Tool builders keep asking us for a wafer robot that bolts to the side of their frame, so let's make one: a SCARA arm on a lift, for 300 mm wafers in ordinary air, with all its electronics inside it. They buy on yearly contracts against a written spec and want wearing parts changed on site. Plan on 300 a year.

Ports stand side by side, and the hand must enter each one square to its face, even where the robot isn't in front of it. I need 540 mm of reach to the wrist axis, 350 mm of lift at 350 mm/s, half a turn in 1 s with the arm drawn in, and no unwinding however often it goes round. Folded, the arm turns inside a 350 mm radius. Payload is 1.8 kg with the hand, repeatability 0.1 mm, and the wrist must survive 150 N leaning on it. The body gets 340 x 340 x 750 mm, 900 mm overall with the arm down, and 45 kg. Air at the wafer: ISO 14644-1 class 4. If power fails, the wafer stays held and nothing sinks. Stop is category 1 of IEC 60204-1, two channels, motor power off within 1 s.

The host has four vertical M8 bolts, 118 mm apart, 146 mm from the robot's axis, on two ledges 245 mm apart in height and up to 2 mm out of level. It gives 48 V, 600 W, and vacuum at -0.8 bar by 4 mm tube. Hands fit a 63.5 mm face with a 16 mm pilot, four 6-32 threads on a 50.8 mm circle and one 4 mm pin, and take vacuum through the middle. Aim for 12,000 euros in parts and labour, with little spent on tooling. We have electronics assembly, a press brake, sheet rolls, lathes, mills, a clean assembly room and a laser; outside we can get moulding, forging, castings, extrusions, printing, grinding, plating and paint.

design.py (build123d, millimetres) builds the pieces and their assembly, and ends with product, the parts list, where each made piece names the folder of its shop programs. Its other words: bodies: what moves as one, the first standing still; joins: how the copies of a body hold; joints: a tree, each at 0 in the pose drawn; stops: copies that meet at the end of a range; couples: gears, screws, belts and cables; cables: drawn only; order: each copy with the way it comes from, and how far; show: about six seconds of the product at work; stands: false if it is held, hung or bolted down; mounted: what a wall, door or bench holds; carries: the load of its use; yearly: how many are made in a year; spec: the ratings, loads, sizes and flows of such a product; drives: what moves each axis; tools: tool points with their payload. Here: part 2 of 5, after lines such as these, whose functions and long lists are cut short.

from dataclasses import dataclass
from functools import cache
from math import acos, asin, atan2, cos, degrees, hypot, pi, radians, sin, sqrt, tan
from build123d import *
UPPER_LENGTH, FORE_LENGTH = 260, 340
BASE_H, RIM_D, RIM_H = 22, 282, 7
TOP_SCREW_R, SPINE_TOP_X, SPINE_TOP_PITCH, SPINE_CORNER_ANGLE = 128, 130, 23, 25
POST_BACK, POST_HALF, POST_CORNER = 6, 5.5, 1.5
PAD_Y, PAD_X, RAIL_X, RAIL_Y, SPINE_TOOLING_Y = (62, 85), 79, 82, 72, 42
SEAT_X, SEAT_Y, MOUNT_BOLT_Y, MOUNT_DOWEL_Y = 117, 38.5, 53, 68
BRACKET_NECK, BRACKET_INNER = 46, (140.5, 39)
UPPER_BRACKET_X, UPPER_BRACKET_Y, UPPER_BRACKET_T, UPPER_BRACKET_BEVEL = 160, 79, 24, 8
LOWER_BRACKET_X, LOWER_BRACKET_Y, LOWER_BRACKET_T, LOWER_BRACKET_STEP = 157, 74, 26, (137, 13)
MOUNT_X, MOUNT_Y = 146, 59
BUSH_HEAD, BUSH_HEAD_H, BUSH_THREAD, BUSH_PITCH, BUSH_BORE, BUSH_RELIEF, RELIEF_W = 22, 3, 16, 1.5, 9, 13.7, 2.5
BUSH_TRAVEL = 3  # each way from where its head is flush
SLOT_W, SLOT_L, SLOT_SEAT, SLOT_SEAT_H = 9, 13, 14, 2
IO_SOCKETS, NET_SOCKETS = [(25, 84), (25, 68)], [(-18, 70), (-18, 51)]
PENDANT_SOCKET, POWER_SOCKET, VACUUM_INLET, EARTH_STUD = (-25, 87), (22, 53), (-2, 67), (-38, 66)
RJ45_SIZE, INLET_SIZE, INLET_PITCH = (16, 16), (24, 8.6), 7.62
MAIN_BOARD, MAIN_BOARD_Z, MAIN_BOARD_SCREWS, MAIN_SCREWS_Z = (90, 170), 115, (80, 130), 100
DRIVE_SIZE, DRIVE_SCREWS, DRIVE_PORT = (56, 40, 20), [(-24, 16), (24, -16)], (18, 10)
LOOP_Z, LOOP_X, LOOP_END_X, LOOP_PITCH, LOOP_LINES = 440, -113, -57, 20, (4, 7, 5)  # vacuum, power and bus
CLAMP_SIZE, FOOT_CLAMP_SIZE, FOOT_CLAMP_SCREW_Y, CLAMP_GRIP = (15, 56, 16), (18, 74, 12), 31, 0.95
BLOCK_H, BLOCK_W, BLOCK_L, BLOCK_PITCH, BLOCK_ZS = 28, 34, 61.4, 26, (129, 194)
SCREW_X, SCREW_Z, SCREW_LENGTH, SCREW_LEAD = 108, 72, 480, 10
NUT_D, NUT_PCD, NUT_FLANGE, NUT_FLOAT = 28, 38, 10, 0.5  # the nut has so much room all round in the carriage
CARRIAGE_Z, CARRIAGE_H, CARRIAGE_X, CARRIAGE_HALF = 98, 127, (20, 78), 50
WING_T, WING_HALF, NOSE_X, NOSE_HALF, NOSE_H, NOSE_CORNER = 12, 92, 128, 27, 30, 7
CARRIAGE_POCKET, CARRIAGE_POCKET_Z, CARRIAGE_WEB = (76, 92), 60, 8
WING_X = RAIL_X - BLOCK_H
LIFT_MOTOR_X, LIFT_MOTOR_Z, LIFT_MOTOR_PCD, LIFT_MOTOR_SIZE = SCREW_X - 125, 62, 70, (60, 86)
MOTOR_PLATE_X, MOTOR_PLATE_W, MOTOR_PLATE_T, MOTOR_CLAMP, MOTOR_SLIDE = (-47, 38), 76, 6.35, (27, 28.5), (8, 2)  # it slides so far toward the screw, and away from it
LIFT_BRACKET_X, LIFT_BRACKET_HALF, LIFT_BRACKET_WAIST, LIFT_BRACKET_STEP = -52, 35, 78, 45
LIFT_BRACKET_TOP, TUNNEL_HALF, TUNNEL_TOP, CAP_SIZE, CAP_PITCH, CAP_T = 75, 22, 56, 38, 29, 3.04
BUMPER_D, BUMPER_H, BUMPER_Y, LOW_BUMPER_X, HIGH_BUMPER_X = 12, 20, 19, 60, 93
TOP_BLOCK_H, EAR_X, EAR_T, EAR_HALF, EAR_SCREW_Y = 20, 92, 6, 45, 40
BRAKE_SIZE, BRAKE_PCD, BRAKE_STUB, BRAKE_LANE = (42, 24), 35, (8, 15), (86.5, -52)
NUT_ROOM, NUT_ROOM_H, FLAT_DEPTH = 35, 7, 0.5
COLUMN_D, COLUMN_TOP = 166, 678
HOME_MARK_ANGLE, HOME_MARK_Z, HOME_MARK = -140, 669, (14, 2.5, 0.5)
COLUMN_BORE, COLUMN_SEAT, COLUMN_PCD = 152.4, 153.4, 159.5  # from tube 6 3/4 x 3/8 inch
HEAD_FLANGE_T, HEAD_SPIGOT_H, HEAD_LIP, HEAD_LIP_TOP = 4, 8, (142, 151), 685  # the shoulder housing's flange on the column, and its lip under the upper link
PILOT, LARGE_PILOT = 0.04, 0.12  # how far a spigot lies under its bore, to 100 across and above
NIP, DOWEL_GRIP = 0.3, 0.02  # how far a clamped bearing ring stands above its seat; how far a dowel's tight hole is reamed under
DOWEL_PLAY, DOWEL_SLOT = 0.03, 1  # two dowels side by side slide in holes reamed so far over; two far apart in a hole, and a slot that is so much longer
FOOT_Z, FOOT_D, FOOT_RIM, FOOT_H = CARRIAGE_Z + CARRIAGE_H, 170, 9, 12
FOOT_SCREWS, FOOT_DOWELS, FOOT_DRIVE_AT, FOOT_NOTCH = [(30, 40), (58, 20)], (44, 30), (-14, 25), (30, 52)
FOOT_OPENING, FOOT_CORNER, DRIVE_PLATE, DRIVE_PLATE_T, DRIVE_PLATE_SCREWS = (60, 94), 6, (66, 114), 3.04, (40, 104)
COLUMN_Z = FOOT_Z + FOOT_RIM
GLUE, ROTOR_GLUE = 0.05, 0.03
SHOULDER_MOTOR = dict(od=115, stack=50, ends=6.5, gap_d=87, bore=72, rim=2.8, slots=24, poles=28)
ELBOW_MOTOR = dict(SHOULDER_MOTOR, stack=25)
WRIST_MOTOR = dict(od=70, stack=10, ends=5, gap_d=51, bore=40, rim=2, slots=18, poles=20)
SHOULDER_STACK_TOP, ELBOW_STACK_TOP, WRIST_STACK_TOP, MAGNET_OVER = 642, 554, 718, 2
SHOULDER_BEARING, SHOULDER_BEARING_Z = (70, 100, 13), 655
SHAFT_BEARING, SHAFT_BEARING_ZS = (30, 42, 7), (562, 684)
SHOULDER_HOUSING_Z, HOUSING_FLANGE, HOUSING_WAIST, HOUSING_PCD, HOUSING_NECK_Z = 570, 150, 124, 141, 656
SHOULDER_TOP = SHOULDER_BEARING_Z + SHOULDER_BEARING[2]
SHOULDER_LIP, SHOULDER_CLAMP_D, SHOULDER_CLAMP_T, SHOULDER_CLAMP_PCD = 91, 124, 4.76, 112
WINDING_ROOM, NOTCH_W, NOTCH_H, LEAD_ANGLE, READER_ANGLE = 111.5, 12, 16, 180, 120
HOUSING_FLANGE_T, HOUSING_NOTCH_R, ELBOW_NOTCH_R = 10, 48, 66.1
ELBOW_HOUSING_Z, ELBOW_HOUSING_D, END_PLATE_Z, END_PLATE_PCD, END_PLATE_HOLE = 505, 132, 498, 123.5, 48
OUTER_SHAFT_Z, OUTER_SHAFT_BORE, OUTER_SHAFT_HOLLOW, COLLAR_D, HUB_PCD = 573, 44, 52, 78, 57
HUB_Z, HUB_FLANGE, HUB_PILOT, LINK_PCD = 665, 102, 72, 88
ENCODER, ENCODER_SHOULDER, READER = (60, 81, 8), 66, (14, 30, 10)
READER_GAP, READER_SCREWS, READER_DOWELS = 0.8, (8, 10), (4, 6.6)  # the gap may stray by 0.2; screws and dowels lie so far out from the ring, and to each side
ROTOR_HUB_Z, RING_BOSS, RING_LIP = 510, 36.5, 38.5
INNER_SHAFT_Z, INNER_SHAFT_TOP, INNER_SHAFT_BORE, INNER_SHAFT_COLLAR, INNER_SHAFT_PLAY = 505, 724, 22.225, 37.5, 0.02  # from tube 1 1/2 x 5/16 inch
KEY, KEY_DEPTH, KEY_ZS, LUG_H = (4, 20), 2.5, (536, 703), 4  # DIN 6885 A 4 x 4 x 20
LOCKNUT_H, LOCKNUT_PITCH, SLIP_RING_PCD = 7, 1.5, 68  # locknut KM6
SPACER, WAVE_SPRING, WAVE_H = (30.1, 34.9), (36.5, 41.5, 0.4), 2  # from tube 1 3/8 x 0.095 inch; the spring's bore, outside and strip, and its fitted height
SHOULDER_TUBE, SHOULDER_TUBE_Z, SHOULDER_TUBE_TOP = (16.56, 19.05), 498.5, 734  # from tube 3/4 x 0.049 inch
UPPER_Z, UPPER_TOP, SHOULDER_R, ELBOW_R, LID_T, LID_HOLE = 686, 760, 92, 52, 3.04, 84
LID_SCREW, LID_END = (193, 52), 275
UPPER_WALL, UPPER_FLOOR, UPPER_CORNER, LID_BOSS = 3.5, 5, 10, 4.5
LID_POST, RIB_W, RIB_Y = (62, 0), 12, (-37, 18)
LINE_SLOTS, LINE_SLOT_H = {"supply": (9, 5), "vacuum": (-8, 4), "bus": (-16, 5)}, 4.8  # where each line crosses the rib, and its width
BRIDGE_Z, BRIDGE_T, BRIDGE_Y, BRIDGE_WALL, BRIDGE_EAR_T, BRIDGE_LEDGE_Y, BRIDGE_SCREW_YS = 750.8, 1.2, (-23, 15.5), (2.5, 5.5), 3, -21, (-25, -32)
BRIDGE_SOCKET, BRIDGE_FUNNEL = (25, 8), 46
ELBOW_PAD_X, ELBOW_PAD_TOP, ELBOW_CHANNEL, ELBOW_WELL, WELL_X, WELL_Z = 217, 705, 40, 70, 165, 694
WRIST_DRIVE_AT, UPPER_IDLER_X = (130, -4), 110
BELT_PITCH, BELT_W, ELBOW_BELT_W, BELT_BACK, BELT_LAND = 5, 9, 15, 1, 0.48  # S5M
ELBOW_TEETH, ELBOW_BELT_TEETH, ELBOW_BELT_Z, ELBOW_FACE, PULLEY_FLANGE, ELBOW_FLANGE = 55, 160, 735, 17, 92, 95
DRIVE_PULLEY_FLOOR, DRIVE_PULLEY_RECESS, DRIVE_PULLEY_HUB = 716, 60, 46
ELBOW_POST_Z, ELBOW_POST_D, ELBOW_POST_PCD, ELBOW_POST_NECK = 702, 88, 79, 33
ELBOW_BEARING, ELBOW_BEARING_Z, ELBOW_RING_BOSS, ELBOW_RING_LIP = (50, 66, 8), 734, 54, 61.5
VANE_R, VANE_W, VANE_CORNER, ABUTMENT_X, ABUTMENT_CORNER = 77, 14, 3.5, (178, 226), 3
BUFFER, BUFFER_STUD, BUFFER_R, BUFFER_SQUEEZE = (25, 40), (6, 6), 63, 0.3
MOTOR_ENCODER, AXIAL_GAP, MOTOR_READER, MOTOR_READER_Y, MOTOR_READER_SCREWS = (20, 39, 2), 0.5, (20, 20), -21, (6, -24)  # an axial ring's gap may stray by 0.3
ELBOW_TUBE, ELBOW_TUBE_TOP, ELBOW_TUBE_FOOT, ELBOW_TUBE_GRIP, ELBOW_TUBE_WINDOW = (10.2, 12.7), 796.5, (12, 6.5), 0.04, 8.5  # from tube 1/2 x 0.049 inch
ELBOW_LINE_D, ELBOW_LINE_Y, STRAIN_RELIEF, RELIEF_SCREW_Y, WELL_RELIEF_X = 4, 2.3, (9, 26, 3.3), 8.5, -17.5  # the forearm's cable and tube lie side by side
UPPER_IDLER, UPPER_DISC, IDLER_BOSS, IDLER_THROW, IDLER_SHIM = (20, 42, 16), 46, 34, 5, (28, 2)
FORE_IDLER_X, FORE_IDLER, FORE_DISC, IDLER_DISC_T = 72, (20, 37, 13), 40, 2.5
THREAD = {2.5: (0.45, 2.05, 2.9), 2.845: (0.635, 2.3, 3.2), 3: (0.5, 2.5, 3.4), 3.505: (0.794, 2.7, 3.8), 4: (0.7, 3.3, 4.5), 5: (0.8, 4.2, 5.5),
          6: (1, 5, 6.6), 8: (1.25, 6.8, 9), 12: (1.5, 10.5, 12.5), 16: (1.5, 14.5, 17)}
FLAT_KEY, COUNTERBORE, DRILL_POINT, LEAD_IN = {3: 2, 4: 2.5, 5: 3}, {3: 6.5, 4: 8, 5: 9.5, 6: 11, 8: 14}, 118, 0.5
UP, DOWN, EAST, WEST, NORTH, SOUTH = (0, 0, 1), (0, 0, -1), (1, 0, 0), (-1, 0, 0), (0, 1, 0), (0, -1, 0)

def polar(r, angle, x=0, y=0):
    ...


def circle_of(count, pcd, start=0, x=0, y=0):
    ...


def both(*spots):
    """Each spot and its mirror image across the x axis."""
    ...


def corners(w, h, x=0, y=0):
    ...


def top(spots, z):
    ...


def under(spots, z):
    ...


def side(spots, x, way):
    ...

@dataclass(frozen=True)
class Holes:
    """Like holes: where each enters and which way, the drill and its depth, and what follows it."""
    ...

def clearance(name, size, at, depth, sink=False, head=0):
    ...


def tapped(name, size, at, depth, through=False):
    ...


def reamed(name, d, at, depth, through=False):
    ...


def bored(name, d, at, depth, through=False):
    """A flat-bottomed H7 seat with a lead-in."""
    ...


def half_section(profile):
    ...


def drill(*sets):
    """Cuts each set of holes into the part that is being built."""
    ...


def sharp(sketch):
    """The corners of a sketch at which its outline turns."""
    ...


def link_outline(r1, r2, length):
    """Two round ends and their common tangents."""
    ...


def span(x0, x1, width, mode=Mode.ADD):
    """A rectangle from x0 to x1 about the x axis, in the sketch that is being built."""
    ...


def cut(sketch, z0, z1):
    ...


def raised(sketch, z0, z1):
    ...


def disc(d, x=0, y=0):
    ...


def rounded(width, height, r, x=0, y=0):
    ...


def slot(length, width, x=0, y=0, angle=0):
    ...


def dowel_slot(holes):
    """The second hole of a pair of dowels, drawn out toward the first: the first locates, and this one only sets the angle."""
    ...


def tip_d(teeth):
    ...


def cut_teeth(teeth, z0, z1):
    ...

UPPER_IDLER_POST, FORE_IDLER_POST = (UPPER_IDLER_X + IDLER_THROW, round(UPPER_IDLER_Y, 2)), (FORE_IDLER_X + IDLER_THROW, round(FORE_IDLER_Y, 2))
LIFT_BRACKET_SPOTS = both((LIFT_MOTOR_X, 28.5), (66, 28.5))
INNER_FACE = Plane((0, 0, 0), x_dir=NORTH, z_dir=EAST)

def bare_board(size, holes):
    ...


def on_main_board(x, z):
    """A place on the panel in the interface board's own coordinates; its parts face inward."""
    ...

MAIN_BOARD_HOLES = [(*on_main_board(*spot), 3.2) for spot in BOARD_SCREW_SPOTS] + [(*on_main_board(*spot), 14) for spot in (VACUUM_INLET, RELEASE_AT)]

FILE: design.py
INLET_PINS, SHIELD_PINS = [(INLET_PITCH * k, 0, 1.6) for k in (-1, 0, 1)], [(7.75 * k, 0, 1.6) for k in (-1, 1)]


def make_interface_board():
    heavy = [(*on_main_board(x + dx, z + dz), d) for spots, pins in (([POWER_SOCKET], INLET_PINS), (NET_SOCKETS, SHIELD_PINS)) for x, z in spots for dx, dz, d in pins]
    return bare_board(MAIN_BOARD, MAIN_BOARD_HOLES + heavy)


CLAMP_HOLE = clearance("screw", 4, side([(0, CLAMP_SIZE[2] / 2)], CLAMP_SIZE[0], WEST), CLAMP_SIZE[0], head=CLAMP_SIZE[0] - 3)


def line_clamp(size, reach, holes):
    """Each line of the rolling loop snaps sideways into its keyhole, which grips it, so that it keeps its plugs."""
    with BuildPart() as part:
        with BuildSketch():
            RectangleRounded(*size[:2], 2, align=(Align.MIN, Align.CENTER))
            for k, d in zip((-1, 0, 1), LOOP_LINES):
                with Locations((reach, k * LOOP_PITCH)):
                    Circle(CLAMP_GRIP * d / 2, mode=Mode.SUBTRACT)
                    Rectangle(size[0], 0.8 * d, align=(Align.MIN, Align.CENTER), mode=Mode.SUBTRACT)
        extrude(amount=size[2])
        drill(holes)
    return part.part


def make_loop_clamp():
    return line_clamp(CLAMP_SIZE, LOOP_X + TOP_SCREW_R - POST_BACK, CLAMP_HOLE)


FOOT_CLAMP_HOLES = clearance("screws", 4, under(both((FOOT_CLAMP_SIZE[0] / 2, FOOT_CLAMP_SCREW_Y)), 0), FOOT_CLAMP_SIZE[2])


def make_foot_clamp():
    return line_clamp(FOOT_CLAMP_SIZE, FOOT_CLAMP_SIZE[0] / 2, FOOT_CLAMP_HOLES)


# The brackets have their upper face at z = 0, and the robot's axis at x = y = 0. The robot hangs on the two bushes, which level it across;
# the lower bracket stands clear of the host's ledge, levels it lengthwise in its slots, and is shimmed and bolted last.
def bracket_outline(reach, half):
    with BuildSketch() as outline:
        edge = [(BRACKET_INNER[0], BRACKET_INNER[1]), (SEAT_X, BRACKET_NECK), (SEAT_X, half), (reach, half)]
        Polygon(*[(x, -y) for x, y in edge], *edge[::-1], align=None)
        fillet([v for v in outline.vertices() if abs(v.X - BRACKET_INNER[0]) < 0.01], 6)
        fillet([v for v in outline.vertices() if abs(v.X - reach) < 0.01], 4)
    return outline.sketch


def bracket_holes(t):
    return (Holes("spine bolts", side([(s * MOUNT_BOLT_Y, -t / 2) for s in (1, -1)], SEAT_X, EAST), THREAD[8][1], 17, False, tap=8, thread=14),
            reamed("dowels", 5, side([(s * (MOUNT_DOWEL_Y - 3), -t / 2) for s in (1, -1)], SEAT_X, EAST), 8))


def drill_bracket_seats(t):
    bolts, pins = bracket_holes(t)
    drill(bolts, pins)
    extrude(dowel_slot(pins), pins.depth, mode=Mode.SUBTRACT)


BUSH_RECESS = BUSH_HEAD_H + BUSH_TRAVEL
BUSH_HOLES = tapped("levelling bushes", BUSH_THREAD, top(both((MOUNT_X, MOUNT_Y)), -BUSH_RECESS), UPPER_BRACKET_T - BUSH_RECESS, True)
BUSH_LOCK_HOLES = tapped("bush locks", 4, [((MOUNT_X, s * UPPER_BRACKET_Y, -11), (0, -s, 0)) for s in (1, -1)], UPPER_BRACKET_Y - MOUNT_Y - BUSH_THREAD / 2, True)
UPPER_BRACKET_PINS = Holes("locating pins of the host", top(both((147, 38)), 0), 6.6, UPPER_BRACKET_T)
UPPER_BRACKET_EARTH = tapped("earth bond", 4, top([(148, 24)], 0), 8)


def make_upper_bracket():
    with BuildPart() as part:
        raised(bracket_outline(UPPER_BRACKET_X, UPPER_BRACKET_Y), -UPPER_BRACKET_T, 0)
        with BuildSketch(Plane.XZ):
            with Locations((UPPER_BRACKET_X, -UPPER_BRACKET_T)):
                RegularPolygon(UPPER_BRACKET_BEVEL / 2, 4)
        extrude(amount=UPPER_BRACKET_Y, both=True, mode=Mode.SUBTRACT)
        for spot in both((MOUNT_X, MOUNT_Y)):
            cut(disc(BUSH_HEAD + 1, *spot), -BUSH_RECESS, 0)
        drill_bracket_seats(UPPER_BRACKET_T)
        drill(BUSH_HOLES, BUSH_LOCK_HOLES, UPPER_BRACKET_PINS, UPPER_BRACKET_EARTH)
    return part.part


def make_lower_bracket():
    with BuildPart() as part:
        raised(bracket_outline(LOWER_BRACKET_X, LOWER_BRACKET_Y), -LOWER_BRACKET_T, 0)
        with Locations((LOWER_BRACKET_STEP[0], 0, -LOWER_BRACKET_STEP[1])):
            Box(40, 2 * LOWER_BRACKET_Y, LOWER_BRACKET_T, align=(Align.MIN, Align.CENTER, Align.MAX), mode=Mode.SUBTRACT)
        for spot in both((MOUNT_X, MOUNT_Y)):
            cut(slot(SLOT_L, SLOT_W, *spot), -LOWER_BRACKET_T, 0)
            cut(slot(SLOT_L + SLOT_SEAT - SLOT_W, SLOT_SEAT, *spot), -SLOT_SEAT_H, 0)
        drill_bracket_seats(LOWER_BRACKET_T)
    return part.part


LEVELLING_BUSH = [(BUSH_BORE, -24), (BUSH_THREAD, -24, 1), (BUSH_THREAD, -RELIEF_W), (BUSH_RELIEF, -RELIEF_W), (BUSH_RELIEF, 0), (BUSH_HEAD, 0), (BUSH_HEAD, BUSH_HEAD_H, 0.4), (BUSH_BORE, BUSH_HEAD_H)]
BUSH_PIN_HOLES = Holes("pin spanner", top(circle_of(2, 17, 90), BUSH_HEAD_H), 2, 1.5, False)


def make_levelling_bush():
    with BuildPart() as part:
        revolve(half_section(LEVELLING_BUSH), Axis.Z)
        drill(BUSH_PIN_HOLES)
    return part.part


# ==== Lift

NUT_SPOTS = [polar(NUT_PCD / 2, a, SCREW_X) for a in (45, 90, 135, 225, 270, 315)]
BLOCK_SPOTS = [spot for y in (-RAIL_Y, RAIL_Y) for z in BLOCK_ZS for spot in corners(BLOCK_PITCH, BLOCK_PITCH, y, z - CARRIAGE_Z)]
CARRIAGE_BLOCK_HOLES = clearance("block screws", 4, side(BLOCK_SPOTS, WING_X - WING_T, EAST), WING_T)
CARRIAGE_NUT_HOLES = tapped("ball nut screws", 5, under(NUT_SPOTS, 0), 12)
CARRIAGE_FOOT_HOLES = tapped("column foot screws", 6, top(both(*FOOT_SCREWS), CARRIAGE_H), 15)
CARRIAGE_DOWELS = reamed("column foot dowels", 5 - DOWEL_GRIP, top(both(FOOT_DOWELS), CARRIAGE_H), 8)
CARRIAGE_NUT_HOLE = Holes("ball nut", under([(SCREW_X, 0)], 0), NUT_D + 2 * NUT_FLOAT, NOSE_H, sink=NUT_D + 2 * (NUT_FLOAT + LEAD_IN))


def nose_outline(x0):
    """What reaches into the spine's channel."""
    with BuildSketch() as nose:
        span(x0, NOSE_X, 2 * NOSE_HALF)
        fillet(nose.vertices().group_by(Axis.X)[-1], NOSE_CORNER)
    return nose.sketch


def carriage_pocket():
    with BuildSketch(INNER_FACE.offset(CARRIAGE_X[0])) as pocket:
        with Locations((0, CARRIAGE_POCKET_Z)):
            RectangleRounded(*CARRIAGE_POCKET, 11)
    return pocket.sketch


def make_carriage():  # only its flange holds the ball nut, which so finds its place from the screw's top bearing
    with BuildPart() as part:
        with BuildSketch():
            span(*CARRIAGE_X, 2 * CARRIAGE_HALF)
            span(WING_X - WING_T, WING_X, 2 * WING_HALF)
        extrude(amount=CARRIAGE_H)
        raised(nose_outline(CARRIAGE_X[1]), 0, NOSE_H)
        extrude(carriage_pocket(), CARRIAGE_X[1] - CARRIAGE_X[0] - CARRIAGE_WEB, mode=Mode.SUBTRACT)
        drill(CARRIAGE_NUT_HOLE, CARRIAGE_BLOCK_HOLES, CARRIAGE_NUT_HOLES, CARRIAGE_FOOT_HOLES, CARRIAGE_DOWELS)
    return part.part


THRUST_BEARING, FLOAT_BEARING, THRUST_LIP, MOTOR_PILOT = (12, 28, 8), (10, 26, 8), 23, 50.3
CAP_SPOTS, LIFT_MOTOR_SPOTS = corners(CAP_PITCH, CAP_PITCH, SCREW_X), circle_of(4, LIFT_MOTOR_PCD, 45, LIFT_MOTOR_X)
TUNNEL_ROOF = TUNNEL_TOP + NIP - BASE_H
LIFT_FOOT_HOLES = tapped("base screws", 5, under(LIFT_BRACKET_SPOTS, 0), 12)
LIFT_CAP_HOLES = tapped("bearing cap screws", 4, under(CAP_SPOTS, TUNNEL_ROOF), 9)
MOTOR_PLATE_Z = LIFT_MOTOR_Z - MOTOR_PLATE_T
LIFT_PLATE_HOLES = tapped("motor plate screws", 5, top(both(MOTOR_CLAMP), MOTOR_PLATE_Z - BASE_H), 11)
LOW_BUMPER_HOLES = tapped("bumpers", 4, top(both((LOW_BUMPER_X, BUMPER_Y)), LIFT_BRACKET_TOP - BASE_H), 10)
THRUST_SEAT = bored("thrust bearings", THRUST_BEARING[1], under([(SCREW_X, 0)], TUNNEL_ROOF), SCREW_Z - TUNNEL_TOP - NIP)


def lift_bracket_outline():
    nose = nose_outline(LIFT_BRACKET_WAIST)
    with BuildSketch() as outline:
        span(LIFT_BRACKET_X, LIFT_BRACKET_WAIST, 2 * LIFT_BRACKET_HALF)
        add(nose)
        fillet([v for v in outline.vertices() if v.X < 0], 7)
        fillet([v for v in outline.vertices() if abs(v.X - LIFT_BRACKET_WAIST) + abs(abs(v.Y) - NOSE_HALF) < 0.01], 7.5)
    return outline.sketch


def belt_tunnel():
    with BuildSketch() as tunnel:
        span(LIFT_BRACKET_X + 6, NOSE_X + 20, 2 * TUNNEL_HALF)
        fillet(tunnel.vertices(), 10)
    return tunnel.sketch


def make_lift_bracket():
    with BuildPart() as part:
        raised(lift_bracket_outline(), 0, LIFT_BRACKET_TOP - BASE_H)
        with Locations((LIFT_BRACKET_STEP, 0, MOTOR_PLATE_Z - BASE_H)):
            Box(120, 80, 30, align=(Align.MAX, Align.CENTER, Align.MIN), mode=Mode.SUBTRACT)
        cut(belt_tunnel(), 0, TUNNEL_ROOF)
        cut(disc(THRUST_LIP, SCREW_X), SCREW_Z - BASE_H, LIFT_BRACKET_TOP - BASE_H)
        drill(THRUST_SEAT, LIFT_FOOT_HOLES, LIFT_CAP_HOLES, LIFT_PLATE_HOLES, LOW_BUMPER_HOLES)
    return part.part


PLATE_MOTOR_HOLES = tapped("motor screws", 5, top(LIFT_MOTOR_SPOTS, MOTOR_PLATE_T), MOTOR_PLATE_T, True)


def motor_plate_outline():
    with BuildSketch() as outline:
        span(*MOTOR_PLATE_X, MOTOR_PLATE_W)
        fillet(outline.vertices(), 4)
        with Locations((LIFT_MOTOR_X, 0)):
            Circle(MOTOR_PILOT / 2, mode=Mode.SUBTRACT)
        with Locations(*both((MOTOR_CLAMP[0] - (MOTOR_SLIDE[0] - MOTOR_SLIDE[1]) / 2, MOTOR_CLAMP[1]))):
            SlotOverall(sum(MOTOR_SLIDE) + THREAD[5][2], THREAD[5][2], mode=Mode.SUBTRACT)
    return outline.sketch


def make_motor_plate():  # it slides in its slots to free the belt and to tension it
    with BuildPart() as part:
        raised(motor_plate_outline(), 0, MOTOR_PLATE_T)
        drill(PLATE_MOTOR_HOLES)
    return part.part


CAP_HOLES = clearance("screws", 4, under(corners(CAP_PITCH, CAP_PITCH), 0), CAP_T)


def make_bearing_cap():
    with BuildPart() as part:
        with BuildSketch():
            RectangleRounded(CAP_SIZE + 2, CAP_SIZE + 2, 5)
            Circle(THRUST_LIP / 2, mode=Mode.SUBTRACT)
        extrude(amount=CAP_T)
        drill(CAP_HOLES)
    return part.part


EAR_HOLES = clearance("spine screws", 4, side([(s * EAR_SCREW_Y, TOP_BLOCK_H / 2) for s in (1, -1)], EAR_X - EAR_T, EAST), EAR_T)
HIGH_BUMPER_HOLES = tapped("bumpers", 4, under(both((HIGH_BUMPER_X, BUMPER_Y)), 0), 10)
BRAKE_SPOTS = circle_of(3, BRAKE_PCD, 60)
TOP_BRAKE_HOLES = tapped("brake screws", 3, top([(SCREW_X + x, y) for x, y in BRAKE_SPOTS], TOP_BLOCK_H), 7)
FLOAT_SEAT = bored("floating bearing", FLOAT_BEARING[1], under([(SCREW_X, 0)], NUT_ROOM_H), TOP_BLOCK_H - NUT_ROOM_H, True)


def top_block_outline():
    nose = nose_outline(EAR_X)
    with BuildSketch() as outline:
        span(EAR_X - EAR_T, EAR_X, 2 * EAR_HALF)
        add(nose)
        fillet([v for v in outline.vertices() if abs(v.X - EAR_X) + abs(abs(v.Y) - NOSE_HALF) < 0.01], 3.5)
    return outline.sketch


def make_top_block():
    with BuildPart() as part:
        raised(top_block_outline(), 0, TOP_BLOCK_H)
        cut(disc(NUT_ROOM, SCREW_X), 0, NUT_ROOM_H)  # takes the ball nut while the bumpers give
        drill(FLOAT_SEAT, EAR_HOLES, HIGH_BUMPER_HOLES, TOP_BRAKE_HOLES)
    return part.part


# ==== Column and rotary drive. Turned outlines give heights above the floor; each piece then stands on its own z = 0.

def standing(z0, *profile):
    return [(d, round(z - z0, 3), *edge) for d, z, *edge in profile]


def turned(profile, *holes):
    with BuildPart() as part:
        revolve(half_section(profile), Axis.Z)
        drill(*holes)
    return part.part


COLUMN_SPIGOT = COLUMN_SEAT - LARGE_PILOT
COLUMN_SPOTS, COLUMN_DOWEL = circle_of(8, COLUMN_PCD, 22.5), [polar(COLUMN_PCD / 2, 90)]  # at each end of the tube
FOOT_DRIVES = [Pos(FOOT_DRIVE_AT[0], s * FOOT_DRIVE_AT[1], 0) for s in (-1, 1)]
COLUMN_FOOT = [(0, 0), (FOOT_D, 0, 0.5), (FOOT_D, FOOT_RIM, 0.5), (COLUMN_SPIGOT, FOOT_RIM), (COLUMN_SPIGOT, FOOT_H, 0.5), (0, FOOT_H)]
FOOT_HOLES = clearance("carriage screws", 6, top(both(*FOOT_SCREWS), FOOT_H), FOOT_H)
FOOT_DOWEL_HOLES = reamed("carriage dowels", 5 + DOWEL_PLAY, under(both(FOOT_DOWELS), 0), FOOT_H, True)
DRIVE_PLATE_SPOTS = corners(*DRIVE_PLATE_SCREWS, FOOT_DRIVE_AT[0])
FOOT_PLATE_HOLES = tapped("drive plate and clamp screws", 4, under(DRIVE_PLATE_SPOTS + both((LOOP_END_X, FOOT_CLAMP_SCREW_Y)), 0), FOOT_H, True)
FOOT_COLUMN_HOLES = clearance("column screws", 3, under(COLUMN_SPOTS, 0), FOOT_RIM, head=3.4)
FOOT_COLUMN_DOWEL = reamed("column dowel", 3, under(COLUMN_DOWEL, 0), FOOT_RIM, True)


def foot_opening():
    """For the drives and every plug, with a notch in which the lines of the rolling loop lie."""
    with BuildSketch() as opening:
        with Locations((FOOT_DRIVE_AT[0], 0)):
            RectangleRounded(*FOOT_OPENING, FOOT_CORNER)
        with Locations((LOOP_END_X - 5, 0)):
            RectangleRounded(*FOOT_NOTCH, FOOT_CORNER, align=(Align.MIN, Align.CENTER))
        fillet(sharp(opening.sketch_local), 2)
    return opening.sketch


def make_column_foot():
    with BuildPart() as part:
        revolve(half_section(COLUMN_FOOT), Axis.Z)
        cut(foot_opening(), 0, FOOT_H)
        drill(FOOT_HOLES, FOOT_DOWEL_HOLES, FOOT_PLATE_HOLES, FOOT_COLUMN_HOLES, FOOT_COLUMN_DOWEL)
    return part.part


PLATE_DRIVE_HOLES = clearance("drive screws", 3, under([(at.position.X + x, at.position.Y + y) for at in FOOT_DRIVES for x, y in DRIVE_SCREWS], 0), DRIVE_PLATE_T)
PLATE_FOOT_HOLES = clearance("column foot screws", 4, under(DRIVE_PLATE_SPOTS, 0), DRIVE_PLATE_T)


def make_drive_plate():  # with the lift raised, it drops out of the column with both drives
    with BuildPart() as part:
        raised(rounded(*DRIVE_PLATE, 4, FOOT_DRIVE_AT[0]), 0, DRIVE_PLATE_T)
        drill(PLATE_DRIVE_HOLES, PLATE_FOOT_HOLES)
    return part.part


COLUMN_H, TOP_SEAT_Z, FOOT_SEAT_TOP = COLUMN_TOP - COLUMN_Z, COLUMN_TOP - HEAD_SPIGOT_H - 1, FOOT_Z + FOOT_H + 1
COLUMN = standing(COLUMN_Z, (COLUMN_SEAT, COLUMN_Z, 0.5), (COLUMN_D, COLUMN_Z, 0.3), (COLUMN_D, COLUMN_TOP, 0.3), (COLUMN_SEAT, COLUMN_TOP, 0.5), (COLUMN_SEAT, TOP_SEAT_Z),
                  (COLUMN_BORE, TOP_SEAT_Z), (COLUMN_BORE, FOOT_SEAT_TOP), (COLUMN_SEAT, FOOT_SEAT_TOP))
COLUMN_HOLES = tapped("foot and housing screws", 3, under(COLUMN_SPOTS, 0) + top(COLUMN_SPOTS, COLUMN_H), 7.5)
COLUMN_DOWEL_HOLES = reamed("foot and housing dowels", 3 - DOWEL_GRIP, under(COLUMN_DOWEL, 0) + top(COLUMN_DOWEL, COLUMN_H), 7.5)


def home_mark():
    """The tick by which the shoulder's zero is set, at -140 deg from the column's own +x."""
    with BuildSketch(Plane((COLUMN_D / 2 - HOME_MARK[2], 0, HOME_MARK_Z - COLUMN_Z), x_dir=UP, z_dir=EAST)) as mark:
        SlotOverall(*HOME_MARK[:2])
    return Rot(0, 0, HOME_MARK_ANGLE) * mark.sketch


def make_column():
    with BuildPart() as part:
        revolve(half_section(COLUMN), Axis.Z)
        extrude(home_mark(), 1, mode=Mode.SUBTRACT)
        drill(COLUMN_HOLES, COLUMN_DOWEL_HOLES)
    return part.part


STATOR_SEAT = SHOULDER_MOTOR["od"] + GLUE
HOUSING_SPIGOT, HOUSING_TOP, HEAD_TOP = STATOR_SEAT - LARGE_PILOT, SHOULDER_TOP - NIP, COLUMN_TOP + HEAD_FLANGE_T
SHOULDER_HOUSING = standing(SHOULDER_HOUSING_Z, (STATOR_SEAT, SHOULDER_HOUSING_Z, 0.5), (HOUSING_FLANGE, SHOULDER_HOUSING_Z, 0.5), (HOUSING_FLANGE, SHOULDER_HOUSING_Z + HOUSING_FLANGE_T), (HOUSING_WAIST, SHOULDER_HOUSING_Z + HOUSING_FLANGE_T),
                            (HOUSING_WAIST, HOUSING_NECK_Z), (HOUSING_FLANGE, HOUSING_NECK_Z), (HOUSING_FLANGE, COLUMN_TOP - HEAD_SPIGOT_H), (COLUMN_SPIGOT, COLUMN_TOP - HEAD_SPIGOT_H, 1), (COLUMN_SPIGOT, COLUMN_TOP),
                            (COLUMN_D, COLUMN_TOP, 0.3), (COLUMN_D, HEAD_TOP, 0.3), (HEAD_LIP[1], HEAD_TOP), (HEAD_LIP[1], HEAD_LIP_TOP, 0.3), (HEAD_LIP[0], HEAD_LIP_TOP, 0.3),
                            (HEAD_LIP[0], HOUSING_TOP), (SHOULDER_BEARING[1], HOUSING_TOP, 0.5), (SHOULDER_BEARING[1], SHOULDER_BEARING_Z),
                            (SHOULDER_LIP, SHOULDER_BEARING_Z), (SHOULDER_LIP, SHOULDER_BEARING_Z - 4.5), (WINDING_ROOM, SHOULDER_BEARING_Z - 4.5), (WINDING_ROOM, SHOULDER_STACK_TOP), (STATOR_SEAT, SHOULDER_STACK_TOP))
HOUSING_SPOTS, SHOULDER_CLAMP_SPOTS = circle_of(6, HOUSING_PCD, 30), circle_of(8, SHOULDER_CLAMP_PCD)
HOUSING_CLAMP_HOLES = tapped("clamp ring screws", 4, top(SHOULDER_CLAMP_SPOTS, HOUSING_TOP - SHOULDER_HOUSING_Z), 8.5)
HOUSING_FLANGE_HOLES = tapped("elbow housing screws", 4, under(HOUSING_SPOTS, 0), HOUSING_FLANGE_T, True)
HOUSING_COLUMN_HOLES = clearance("column screws", 3, top(COLUMN_SPOTS, HEAD_TOP - SHOULDER_HOUSING_Z), HEAD_FLANGE_T)
HOUSING_COLUMN_DOWEL = reamed("column dowel", 3, top(COLUMN_DOWEL, HEAD_TOP - SHOULDER_HOUSING_Z), HEAD_FLANGE_T, True)


def cable_notches(r):
    """Two slots from r outward, for a motor's and an encoder's cable."""
    return [slot(40, NOTCH_W, *polar(r + 20, a), a) for a in (LEAD_ANGLE, READER_ANGLE)]


def make_shoulder_housing():
    with BuildPart() as part:
        revolve(half_section(SHOULDER_HOUSING), Axis.Z)
        for notch in cable_notches(HOUSING_NOTCH_R):
            cut(notch, 0, NOTCH_H)
        drill(HOUSING_CLAMP_HOLES, HOUSING_FLANGE_HOLES, HOUSING_COLUMN_HOLES, HOUSING_COLUMN_DOWEL)
    return part.part


def flat_ring(bore, d, t, *holes):
    return turned([(bore, 0), (d, 0), (d, t), (bore, t)], *holes)


SHOULDER_CLAMP_HOLES = clearance("screws", 4, top(SHOULDER_CLAMP_SPOTS, SHOULDER_CLAMP_T), SHOULDER_CLAMP_T)


def make_shoulder_clamp_ring():
    return flat_ring(SHOULDER_LIP, SHOULDER_CLAMP_D, SHOULDER_CLAMP_T, SHOULDER_CLAMP_HOLES)


def rotor_steps(z0, motor, stack_top):
    """The seats of an encoder ring and of a rotor, from a shaft's lower end at z0 upward."""
    seat, low = motor["bore"] - ROTOR_GLUE, stack_top - motor["stack"] - MAGNET_OVER
    return [(ENCODER[0] - ROTOR_GLUE, z0, 0.5), (ENCODER[0] - ROTOR_GLUE, z0 + ENCODER[2]), (ENCODER_SHOULDER, z0 + ENCODER[2]), (ENCODER_SHOULDER, low), (seat, low, 0.5), (seat, stack_top + MAGNET_OVER)]


OUTER_SHAFT = standing(OUTER_SHAFT_Z, (OUTER_SHAFT_HOLLOW, OUTER_SHAFT_Z, 0.5), *rotor_steps(OUTER_SHAFT_Z, SHOULDER_MOTOR, SHOULDER_STACK_TOP), (COLLAR_D, SHOULDER_STACK_TOP + MAGNET_OVER), (COLLAR_D, SHOULDER_BEARING_Z),
                       (SHOULDER_BEARING[0], SHOULDER_BEARING_Z), (SHOULDER_BEARING[0], HOUSING_TOP, 0.5), (OUTER_SHAFT_BORE, HOUSING_TOP, 0.5), (OUTER_SHAFT_BORE, SHOULDER_STACK_TOP), (OUTER_SHAFT_HOLLOW, SHOULDER_STACK_TOP))
HUB_SPOTS, LINK_SPOTS, LINK_DOWEL = circle_of(6, HUB_PCD, 30), circle_of(6, LINK_PCD), [polar(LINK_PCD / 2, 30)]
OUTER_SHAFT_HOLES = tapped("hub screws", 5, top(HUB_SPOTS, HOUSING_TOP - OUTER_SHAFT_Z), 10)


def make_outer_shaft():
    return turned(OUTER_SHAFT, OUTER_SHAFT_HOLES)

HUB_TOP, HUB_FLANGE_Z, WAVE_Z = UPPER_Z + UPPER_FLOOR, UPPER_Z - 12, SHAFT_BEARING_ZS[1] - WAVE_H
SHOULDER_HUB = standing(HUB_Z, (RING_LIP, HUB_Z), (OUTER_SHAFT_BORE - PILOT, HUB_Z, 0.5), (OUTER_SHAFT_BORE - PILOT, SHOULDER_TOP), (COLLAR_D, SHOULDER_TOP), (COLLAR_D, HUB_FLANGE_Z), (HUB_FLANGE, HUB_FLANGE_Z, 0.5),
                        (HUB_FLANGE, UPPER_Z, 0.5), (HUB_PILOT - PILOT, UPPER_Z), (HUB_PILOT - PILOT, HUB_TOP, 0.5), (SHAFT_BEARING[1], HUB_TOP, 0.5), (SHAFT_BEARING[1], WAVE_Z), (RING_LIP, WAVE_Z))
HUB_HOLES = clearance("shaft screws", 5, top(HUB_SPOTS, HUB_TOP - HUB_Z), HUB_TOP - SHOULDER_TOP, head=6)
HUB_LINK_HOLES = tapped("upper link screws", 5, top(LINK_SPOTS, UPPER_Z - HUB_Z), UPPER_Z - HUB_FLANGE_Z, True)
HUB_DOWEL_HOLE = reamed("upper link dowel", 4 - DOWEL_GRIP, top(LINK_DOWEL, UPPER_Z - HUB_Z), 7)


def make_shoulder_hub():
    return turned(SHOULDER_HUB, HUB_HOLES, HUB_LINK_HOLES, HUB_DOWEL_HOLE)


def reader_spots(out, aside):
    return [polar(s * aside, READER_ANGLE + 90, *polar(ENCODER[1] / 2 + out, READER_ANGLE)) for s in (1, -1)]


WEB_TOP, WEB_Z = OUTER_SHAFT_Z - 1, SHAFT_BEARING_ZS[0]
ELBOW_HOUSING = standing(ELBOW_HOUSING_Z, (STATOR_SEAT, ELBOW_HOUSING_Z, 0.5), (ELBOW_HOUSING_D, ELBOW_HOUSING_Z, 0.5), (ELBOW_HOUSING_D, WEB_Z), (HOUSING_FLANGE, WEB_Z), (HOUSING_FLANGE, SHOULDER_HOUSING_Z, 0.5),
                         (HOUSING_SPIGOT, SHOULDER_HOUSING_Z), (HOUSING_SPIGOT, WEB_TOP, 0.3), (RING_LIP, WEB_TOP), (RING_LIP, WEB_Z + SHAFT_BEARING[2]), (SHAFT_BEARING[1], WEB_Z + SHAFT_BEARING[2]),
                         (SHAFT_BEARING[1], WEB_Z, 0.5), (WINDING_ROOM, WEB_Z), (WINDING_ROOM, ELBOW_STACK_TOP), (STATOR_SEAT, ELBOW_STACK_TOP))
END_PLATE_SPOTS = circle_of(6, END_PLATE_PCD, 30)
ELBOW_FLANGE_HOLES = clearance("shoulder housing screws", 4, under(HOUSING_SPOTS, WEB_Z - ELBOW_HOUSING_Z), SHOULDER_HOUSING_Z - WEB_Z)
ELBOW_END_HOLES = tapped("end plate screws", 4, under(END_PLATE_SPOTS, 0), 10.5)
ELBOW_READER_HOLES = tapped("reader screws", 3, top(reader_spots(*READER_SCREWS), WEB_TOP - ELBOW_HOUSING_Z), WEB_TOP - WEB_Z, True)
ELBOW_READER_DOWELS = reamed("reader dowels", 3 - DOWEL_GRIP, top(reader_spots(*READER_DOWELS), WEB_TOP - ELBOW_HOUSING_Z), 6.5)


def make_elbow_housing():
    with BuildPart() as part:
        revolve(half_section(ELBOW_HOUSING), Axis.Z)
        for notch in cable_notches(ELBOW_NOTCH_R):
            cut(notch, WEB_Z - ELBOW_HOUSING_Z, SHOULDER_HOUSING_Z - ELBOW_HOUSING_Z)
        drill(ELBOW_FLANGE_HOLES, ELBOW_END_HOLES, ELBOW_READER_HOLES, ELBOW_READER_DOWELS)
    return part.part


END_PLATE_TOP = ROTOR_HUB_Z - 1
END_PLATE = standing(END_PLATE_Z, (END_PLATE_HOLE, END_PLATE_Z, 0.5), (ELBOW_HOUSING_D, END_PLATE_Z, 0.5), (ELBOW_HOUSING_D, ELBOW_HOUSING_Z), (HOUSING_SPIGOT, ELBOW_HOUSING_Z),
                     (HOUSING_SPIGOT, END_PLATE_TOP, 0.5), (END_PLATE_HOLE, END_PLATE_TOP, 0.5))
SLIP_RING_SPOTS, END_CABLE_R = circle_of(4, SLIP_RING_PCD, 45), 49
END_PLATE_HOLES = clearance("housing screws", 4, under(END_PLATE_SPOTS, 0), ELBOW_HOUSING_Z - END_PLATE_Z)
END_READER_HOLES = tapped("reader screws", 3, top(reader_spots(*READER_SCREWS), END_PLATE_TOP - END_PLATE_Z), END_PLATE_TOP - END_PLATE_Z, True)
END_READER_DOWELS = reamed("reader dowels", 3 - DOWEL_GRIP, top(reader_spots(*READER_DOWELS), END_PLATE_TOP - END_PLATE_Z), END_PLATE_TOP - END_PLATE_Z, True)
END_SLIP_HOLES = tapped("slip ring screws", 4, under(SLIP_RING_SPOTS, 0), END_PLATE_TOP - END_PLATE_Z, True)
END_CABLE_HOLES = Holes("cable ways", top([polar(END_CABLE_R, a) for a in (LEAD_ANGLE, READER_ANGLE)], END_PLATE_TOP - END_PLATE_Z), 11, END_PLATE_TOP - END_PLATE_Z)


def make_end_plate():
    return turned(END_PLATE, END_PLATE_HOLES, END_READER_HOLES, END_READER_DOWELS, END_SLIP_HOLES, END_CABLE_HOLES)


SHAFT_D, SHAFT_RELIEF = SHAFT_BEARING[0], 27.7
INNER_SHAFT = standing(INNER_SHAFT_Z, (INNER_SHAFT_BORE, INNER_SHAFT_Z, 0.5), (INNER_SHAFT_COLLAR, INNER_SHAFT_Z, 0.5), (INNER_SHAFT_COLLAR, ROTOR_HUB_Z, 0.3),
                       (SHAFT_D - INNER_SHAFT_PLAY, ROTOR_HUB_Z), (SHAFT_D - INNER_SHAFT_PLAY, DRIVE_PULLEY_FLOOR + 0.5 - RELIEF_W), (SHAFT_RELIEF, DRIVE_PULLEY_FLOOR + 0.5 - RELIEF_W),
                       (SHAFT_RELIEF, DRIVE_PULLEY_FLOOR + 0.5), (SHAFT_D, DRIVE_PULLEY_FLOOR + 0.5), (SHAFT_D, INNER_SHAFT_TOP, 1), (INNER_SHAFT_BORE, INNER_SHAFT_TOP, 0.5))


def keyway(z, length, floor):
    with BuildSketch(Plane((floor, 0, z), x_dir=UP, z_dir=EAST)) as seat:
        SlotOverall(length, KEY[0])
    return seat.sketch


def shaft_keyways():
    return [keyway(z - INNER_SHAFT_Z, KEY[1], SHAFT_D / 2 - KEY_DEPTH) for z in KEY_ZS]


def make_inner_shaft():  # the rotor hub stands on its collar, which so sets its height
    with BuildPart() as part:
        revolve(half_section(INNER_SHAFT), Axis.Z)
        for seat in shaft_keyways():
            extrude(seat, 8, mode=Mode.SUBTRACT)
    return part.part


def sleeve(size, length, edge=0.3):
    return [(size[0], 0, edge), (size[1], 0, edge), (size[1], length, edge), (size[0], length, edge)]


SPACER_Z = SHAFT_BEARING_ZS[0] + SHAFT_BEARING[2]
BEARING_SPACER = sleeve(SPACER, SHAFT_BEARING_ZS[1] - SPACER_Z)


def make_bearing_spacer():  # through it the locknut clamps hub, inner rings and pulley onto the shaft's collar, and only the wave spring loads the balls
    return turned(BEARING_SPACER)


SHOULDER_TUBE_L = SHOULDER_TUBE_TOP - SHOULDER_TUBE_Z
SHOULDER_GUIDE = sleeve(SHOULDER_TUBE, SHOULDER_TUBE_L)


def guide_notches():
    """For the lugs of the slip ring and of the line bridge."""
    return [keyway(z, 2 * LUG_H, SHOULDER_TUBE[0] / 2 - 1) for z in (0, SHOULDER_TUBE_L)]


def make_shoulder_guide():  # it turns the slip ring with the upper link, so that the lines in it neither twist nor touch the inner shaft
    with BuildPart() as part:
        revolve(half_section(SHOULDER_GUIDE), Axis.Z)
        for notch in guide_notches():
            extrude(notch, 4, mode=Mode.SUBTRACT)
    return part.part


HUB_KEYWAY = SHAFT_D / 2 + 1.8


def cut_keyway(height):
    Box(HUB_KEYWAY, KEY[0], height, align=(Align.MIN, Align.CENTER, Align.MIN), mode=Mode.SUBTRACT)


ROTOR_HUB = standing(ROTOR_HUB_Z, (SHAFT_D, ROTOR_HUB_Z, 0.5), *rotor_steps(ROTOR_HUB_Z, ELBOW_MOTOR, ELBOW_STACK_TOP), (COLLAR_D - 2, ELBOW_STACK_TOP + MAGNET_OVER), (COLLAR_D - 2, WEB_Z - 3, 0.5),
                     (RING_BOSS, WEB_Z - 3), (RING_BOSS, WEB_Z), (SHAFT_D, WEB_Z, 0.3))


def make_rotor_hub():
    with BuildPart() as part:
        revolve(half_section(ROTOR_HUB), Axis.Z)
        cut_keyway(WEB_Z - ROTOR_HUB_Z)
    return part.part


# ==== Upper link

ELBOW_TEETH_Z, DRIVE_PULLEY_TOP = ELBOW_BELT_Z - 1, ELBOW_BELT_Z + ELBOW_BELT_W
DRIVE_PULLEY = standing(HUB_TOP, (SHAFT_D, HUB_TOP, 0.3), (RING_BOSS, HUB_TOP), (RING_BOSS, HUB_TOP + 2), (DRIVE_PULLEY_HUB, HUB_TOP + 2, 0.5), (DRIVE_PULLEY_HUB, DRIVE_PULLEY_FLOOR - 6), (DRIVE_PULLEY_RECESS + 8, DRIVE_PULLEY_FLOOR - 6, 1),
                        (DRIVE_PULLEY_RECESS + 8, ELBOW_TEETH_Z - 2), (PULLEY_FLANGE, ELBOW_TEETH_Z - 2), (PULLEY_FLANGE, ELBOW_TEETH_Z, 0.5), (tip_d(ELBOW_TEETH), ELBOW_TEETH_Z), (tip_d(ELBOW_TEETH), DRIVE_PULLEY_TOP, 0.3),
                        (DRIVE_PULLEY_RECESS, DRIVE_PULLEY_TOP, 2), (DRIVE_PULLEY_RECESS, DRIVE_PULLEY_FLOOR), (SHAFT_D, DRIVE_PULLEY_FLOOR, 0.5))


def make_drive_pulley():  # the locknut, at 50 N m, holds it without play, and the key backs that up
    with BuildPart() as part:
        revolve(half_section(DRIVE_PULLEY), Axis.Z)
        cut_teeth(ELBOW_TEETH, ELBOW_TEETH_Z - HUB_TOP, DRIVE_PULLEY_TOP - HUB_TOP)
        cut_keyway(DRIVE_PULLEY_FLOOR - HUB_TOP)
    return part.part


UPPER_IDLER_Z = ELBOW_BELT_Z + (ELBOW_BELT_W - UPPER_IDLER[2]) / 2
UPPER_H, UPPER_IDLER_TOP = UPPER_TOP - LID_T - UPPER_Z, UPPER_IDLER_Z - IDLER_SHIM[1] - UPPER_Z
ELBOW_POST_SPOTS = [polar(ELBOW_POST_PCD / 2, a) for a in (45, 135, 225, 305)]  # one stands out of step, so that the motor's terminal lies one way only
LID_SPOTS, BRIDGE_SPOTS = [LID_POST, *both(LID_SCREW)], [(LID_POST[0], y) for y in BRIDGE_SCREW_YS]
MOTOR_READER_SPOTS = [(s * MOTOR_READER_SCREWS[0], MOTOR_READER_SCREWS[1]) for s in (1, -1)]
UPPER_HUB_HOLES = clearance("hub screws", 5, top(LINK_SPOTS, UPPER_FLOOR), UPPER_FLOOR)
UPPER_DOWEL_HOLE = reamed("hub dowel", 4, under(LINK_DOWEL, 0), UPPER_FLOOR, True)
UPPER_POST_HOLES = clearance("elbow post screws", 4, under([(UPPER_LENGTH + x, y) for x, y in ELBOW_POST_SPOTS], 0), ELBOW_POST_Z - UPPER_Z, head=5)
UPPER_DRIVE_HOLES = clearance("wrist drive screws", 3, under([(WRIST_DRIVE_AT[0] + x, WRIST_DRIVE_AT[1] + y) for x, y in DRIVE_SCREWS], 0), UPPER_FLOOR, sink=True)
UPPER_IDLER_HOLE = tapped("idler screw", 5, top([UPPER_IDLER_POST], UPPER_IDLER_TOP), 12)
UPPER_LID_HOLES = tapped("lid screws", 3, top(LID_SPOTS, UPPER_H), 8)
UPPER_BRIDGE_HOLES = tapped("line bridge screws", 3, top(BRIDGE_SPOTS, BRIDGE_Z - UPPER_Z), 6.5)
UPPER_READER_HOLES = clearance("reader screws", 3, under([(UPPER_LENGTH + x, y) for x, y in MOTOR_READER_SPOTS], 0), WELL_Z - UPPER_Z, sink=True)
UPPER_RELIEF_HOLES = tapped("strain relief screws", 3, under(both((UPPER_LENGTH + WELL_RELIEF_X, RELIEF_SCREW_Y)), 0), WELL_Z - UPPER_Z, True)
ABUTMENT_Y = VANE_W / 2 + BUFFER[1] - BUFFER_SQUEEZE
GUIDE_SEAT = Holes("elbow guide", top([(UPPER_LENGTH, 0)], WELL_Z - UPPER_Z), *ELBOW_TUBE_FOOT, False, seat=True)
HUB_SEAT = bored("shoulder hub", HUB_PILOT, under([(0, 0)], 0), UPPER_FLOOR, True)
ELBOW_POST_SEAT = bored("elbow post", ELBOW_POST_D, top([(UPPER_LENGTH, 0)], ELBOW_PAD_TOP - UPPER_Z), ELBOW_PAD_TOP - ELBOW_POST_Z)


def upper_outline(inset=0):
    return link_outline(SHOULDER_R - inset, ELBOW_R - inset, UPPER_LENGTH)


def wall_bosses(spots, r, sketch):
    """A pocket less a boss at each spot, which runs straight out to the nearest wall."""
    with BuildSketch() as pocket:
        add(sketch)
        for x, y in spots:
            with Locations((x, y)):
                Circle(r, mode=Mode.SUBTRACT)
                Rectangle(40, 2 * r, rotation=degrees(atan2(y, min(x, 0))), align=(Align.MIN, Align.CENTER), mode=Mode.SUBTRACT)
    return pocket.sketch


def opened(sketch, r):
    """A pocket as a cutter of radius r leaves it."""
    faces = [Face(face.outer_wire().offset_2d(-r).offset_2d(r)) for face in sketch.faces()]
    return Sketch([face if face.normal_at().Z > 0 else -face for face in faces])


def upper_pocket():
    return opened(wall_bosses(both(LID_SCREW), LID_BOSS, upper_outline(UPPER_WALL)), UPPER_CORNER)


@cache
def upper_lower_pocket():
    """It leaves the idler's boss, and on each wall the abutment of a buffer of the elbow's stop."""
    around = wall_bosses([UPPER_IDLER_POST], IDLER_BOSS / 2, upper_pocket())
    with BuildSketch() as pocket:
        add(around)
        with Locations(*both((sum(ABUTMENT_X) / 2, ABUTMENT_Y + ELBOW_R / 2))):
            RectangleRounded(ABUTMENT_X[1] - ABUTMENT_X[0], ELBOW_R, ABUTMENT_CORNER, mode=Mode.SUBTRACT)
    return opened(pocket.sketch, UPPER_CORNER)


def upper_well():
    """The floor of the pocket: up to the elbow's pad, and on through a channel to the well under the post."""
    pocket = upper_lower_pocket()
    with BuildSketch() as well:
        add(pocket)
        span(-SHOULDER_R, ELBOW_PAD_X, 2 * SHOULDER_R, Mode.INTERSECT)
        span(ELBOW_PAD_X - 1, UPPER_LENGTH, ELBOW_CHANNEL)
        with Locations((UPPER_LENGTH, 0)):
            Circle(ELBOW_WELL / 2)
        fillet([v for v in sharp(well.sketch_local) if v.X < ELBOW_PAD_X + 1], UPPER_CORNER)
    return well.sketch


def upper_floor():
    """The deepest part, short of the elbow's stop."""
    pocket = upper_lower_pocket()
    with BuildSketch() as floor:
        add(pocket)
        span(-SHOULDER_R, WELL_X, 2 * SHOULDER_R, Mode.INTERSECT)
        fillet(sharp(floor.sketch_local), UPPER_CORNER)
    return floor.sketch


def bridge_ledge():
    with BuildSketch() as ledge:
        with Locations((LID_POST[0], BRIDGE_LEDGE_Y)):
            Rectangle(RIB_W + 14, BRIDGE_LEDGE_Y - RIB_Y[0] + 4, align=(Align.CENTER, Align.MAX))
    return ledge.sketch


def line_rib():
    """It carries the lid and the line bridge, and the lid shuts the three lines into its slots."""
    return slot(RIB_Y[1] - RIB_Y[0], RIB_W, LID_POST[0], sum(RIB_Y) / 2, 90)


def line_slots():
    return [slot(RIB_W + 10, width, LID_POST[0], y) for y, width in LINE_SLOTS.values()]


def lid_seat():
    with BuildSketch() as seat:
        span(-SHOULDER_R - 3, LID_END + 0.4, 2 * SHOULDER_R + 6)
    return seat.sketch


def make_upper_link():
    with BuildPart() as part:
        raised(upper_outline(), 0, UPPER_TOP - UPPER_Z)
        cut(lid_seat(), UPPER_H, UPPER_TOP - UPPER_Z)  # the wall stays flush with the lid beyond the fork
        cut(upper_pocket(), UPPER_IDLER_TOP, UPPER_TOP - UPPER_Z)
        cut(upper_lower_pocket(), ELBOW_PAD_TOP - UPPER_Z, UPPER_IDLER_TOP)
        cut(upper_well(), WELL_Z - UPPER_Z, ELBOW_PAD_TOP - UPPER_Z)
        cut(upper_floor(), UPPER_FLOOR, WELL_Z - UPPER_Z)
        raised(line_rib(), UPPER_FLOOR, UPPER_H)
        for way in line_slots():
            cut(way, UPPER_H - LINE_SLOT_H, UPPER_H)
        cut(bridge_ledge(), BRIDGE_Z - UPPER_Z, UPPER_H)
        drill(HUB_SEAT, ELBOW_POST_SEAT, GUIDE_SEAT, UPPER_BRIDGE_HOLES, UPPER_READER_HOLES, UPPER_RELIEF_HOLES)
        drill(UPPER_HUB_HOLES, UPPER_DOWEL_HOLE, UPPER_POST_HOLES, UPPER_DRIVE_HOLES, UPPER_IDLER_HOLE, UPPER_LID_HOLES)
    return part.part


BRIDGE_HOLES = clearance("screws", 3, top(BRIDGE_SPOTS, BRIDGE_EAR_T), BRIDGE_EAR_T)


def make_line_bridge():  # it holds the shoulder guide, and carries the lines over the drive pulley
    (socket, deep), (wall, high), end, seat = BRIDGE_SOCKET, BRIDGE_WALL, LID_POST[0] - RIB_W / 2 - 0.5, SHOULDER_TUBE_TOP - BRIDGE_Z
    bore, tube = SHOULDER_TUBE[0], SHOULDER_TUBE[1] + 0.25
    with BuildPart() as part:
        revolve(half_section([(0, seat - deep), (socket, seat - deep), (socket, seat), (BRIDGE_FUNNEL, 0), (BRIDGE_FUNNEL, BRIDGE_T), (0, BRIDGE_T)]), Axis.Z)
        block((end, BRIDGE_Y[1] - BRIDGE_Y[0], BRIDGE_T), end / 2, sum(BRIDGE_Y) / 2)
        for y in (BRIDGE_Y[0] + wall / 2, BRIDGE_Y[1] - wall / 2):
            block((end - socket / 2, wall, high), (end + socket / 2) / 2, y)
        raised(rounded(2 * RIB_W, BRIDGE_LEDGE_Y - RIB_Y[0] - 1, 2, LID_POST[0] - RIB_W / 2, (BRIDGE_LEDGE_Y + RIB_Y[0]) / 2), 0, BRIDGE_EAR_T)
        revolve(half_section([(0, seat - deep), (tube + 1, seat - deep), (tube, seat - deep + 0.5), (tube, seat), (bore, seat), (bore, seat + 1), (BRIDGE_FUNNEL - 5, BRIDGE_T), (BRIDGE_FUNNEL - 5, high), (0, high)]),
                Axis.Z, mode=Mode.SUBTRACT)
        block((2, KEY[0] - 0.2, LUG_H - 1.5), bore / 2 + 1, 0, seat - LUG_H + 1.5)  # the lug that turns the guide
        drill(BRIDGE_HOLES)
    return part.part


ELBOW_GUIDE_Z = WELL_Z - ELBOW_TUBE_FOOT[1] + 0.2
ELBOW_GUIDE = standing(ELBOW_GUIDE_Z, (ELBOW_TUBE[0], ELBOW_GUIDE_Z), (ELBOW_TUBE_FOOT[0] + ELBOW_TUBE_GRIP, ELBOW_GUIDE_Z, 0.4), (ELBOW_TUBE_FOOT[0] + ELBOW_TUBE_GRIP, WELL_Z), (ELBOW_TUBE[1], WELL_Z),
                       (ELBOW_TUBE[1], ELBOW_TUBE_TOP, 0.3), (ELBOW_TUBE[0], ELBOW_TUBE_TOP, 0.6))


def guide_window():
    """Where the lines come in: half of the tube, toward the shoulder."""
    with BuildSketch(Plane((0, 0, WELL_Z + 0.5 - ELBOW_GUIDE_Z), x_dir=UP, z_dir=WEST)) as window:
        Rectangle(ELBOW_TUBE_WINDOW, 2 * ELBOW_TUBE[1], align=(Align.MIN, Align.CENTER))
    return window.sketch


def make_elbow_guide():  # it stands in the upper link and keeps the lines off the wrist motor's shaft
    with BuildPart() as part:
        revolve(half_section(ELBOW_GUIDE), Axis.Z)
        extrude(guide_window(), ELBOW_TUBE[1], mode=Mode.SUBTRACT)
    return part.part


RELIEF_HOLES = clearance("screws", 3, top(both((0, RELIEF_SCREW_Y)), STRAIN_RELIEF[2]), STRAIN_RELIEF[2], sink=True)


def make_strain_relief():  # two of them, face to face, grip the lines at each end of the length that twists with the elbow
    length, width, high = STRAIN_RELIEF
    with BuildPart() as part:
        raised(rounded(length, width, 2), 0, high)
        with BuildSketch(Plane.YZ):
            with Locations((ELBOW_LINE_Y, 0), (-ELBOW_LINE_Y, 0)):
                Circle(CLAMP_GRIP * ELBOW_LINE_D / 2)
        extrude(amount=length / 2, both=True, mode=Mode.SUBTRACT)
        drill(RELIEF_HOLES)
    return part.part


LID_HOLES = clearance("screws", 3, top(LID_SPOTS, LID_T), LID_T, sink=True)


def lid_outline():  # forked round the elbow's neck, so that it slides off while the forearm stays on
    outline, fork = upper_outline(), slot(2 * LID_HOLE, LID_HOLE, UPPER_LENGTH + LID_HOLE / 2)
    with BuildSketch() as lid:
        add(outline)
        span(-SHOULDER_R, LID_END, 2 * SHOULDER_R + 6, Mode.INTERSECT)
        add(fork, mode=Mode.SUBTRACT)
        fillet(sharp(lid.sketch_local), 1)
    return lid.sketch


def make_lid():
    with BuildPart() as part:
        raised(lid_outline(), 0, LID_T)
        drill(LID_HOLES)
    return part.part


def eccentric_height(bearing):
    return bearing[2] + 1 + IDLER_DISC_T


def eccentric_profile(bearing, flange):
    """The bearing stands on z = 0. The foot ends short of the boss, so the screw clamps the inner ring onto its shim."""
    (bore, _, wide), foot, high = bearing, 0.3 - IDLER_SHIM[1], eccentric_height(bearing)
    return [(0, foot), (bore - 0.01, foot, 0.5), (bore - 0.01, wide), (25, wide), (25, high - IDLER_DISC_T), (flange, high - IDLER_DISC_T, 0.5), (flange, high, 0.5), (0, high)]


def eccentric_holes(bearing):
    high = eccentric_height(bearing)
    return clearance("clamp screw", 5, top([(IDLER_THROW, 0)], high), high + IDLER_SHIM[1] - 0.3, sink=True), Holes("pin spanner", top(circle_of(2, 31), high), 3, IDLER_DISC_T)


def make_upper_eccentric():
    return turned(eccentric_profile(UPPER_IDLER, UPPER_DISC), *eccentric_holes(UPPER_IDLER))


def make_fore_eccentric():
    return turned(eccentric_profile(FORE_IDLER, FORE_DISC), *eccentric_holes(FORE_IDLER))


ELBOW_BEARING_TOP, WRIST_SEAT = ELBOW_BEARING_Z + ELBOW_BEARING[2], WRIST_MOTOR["od"] + GLUE
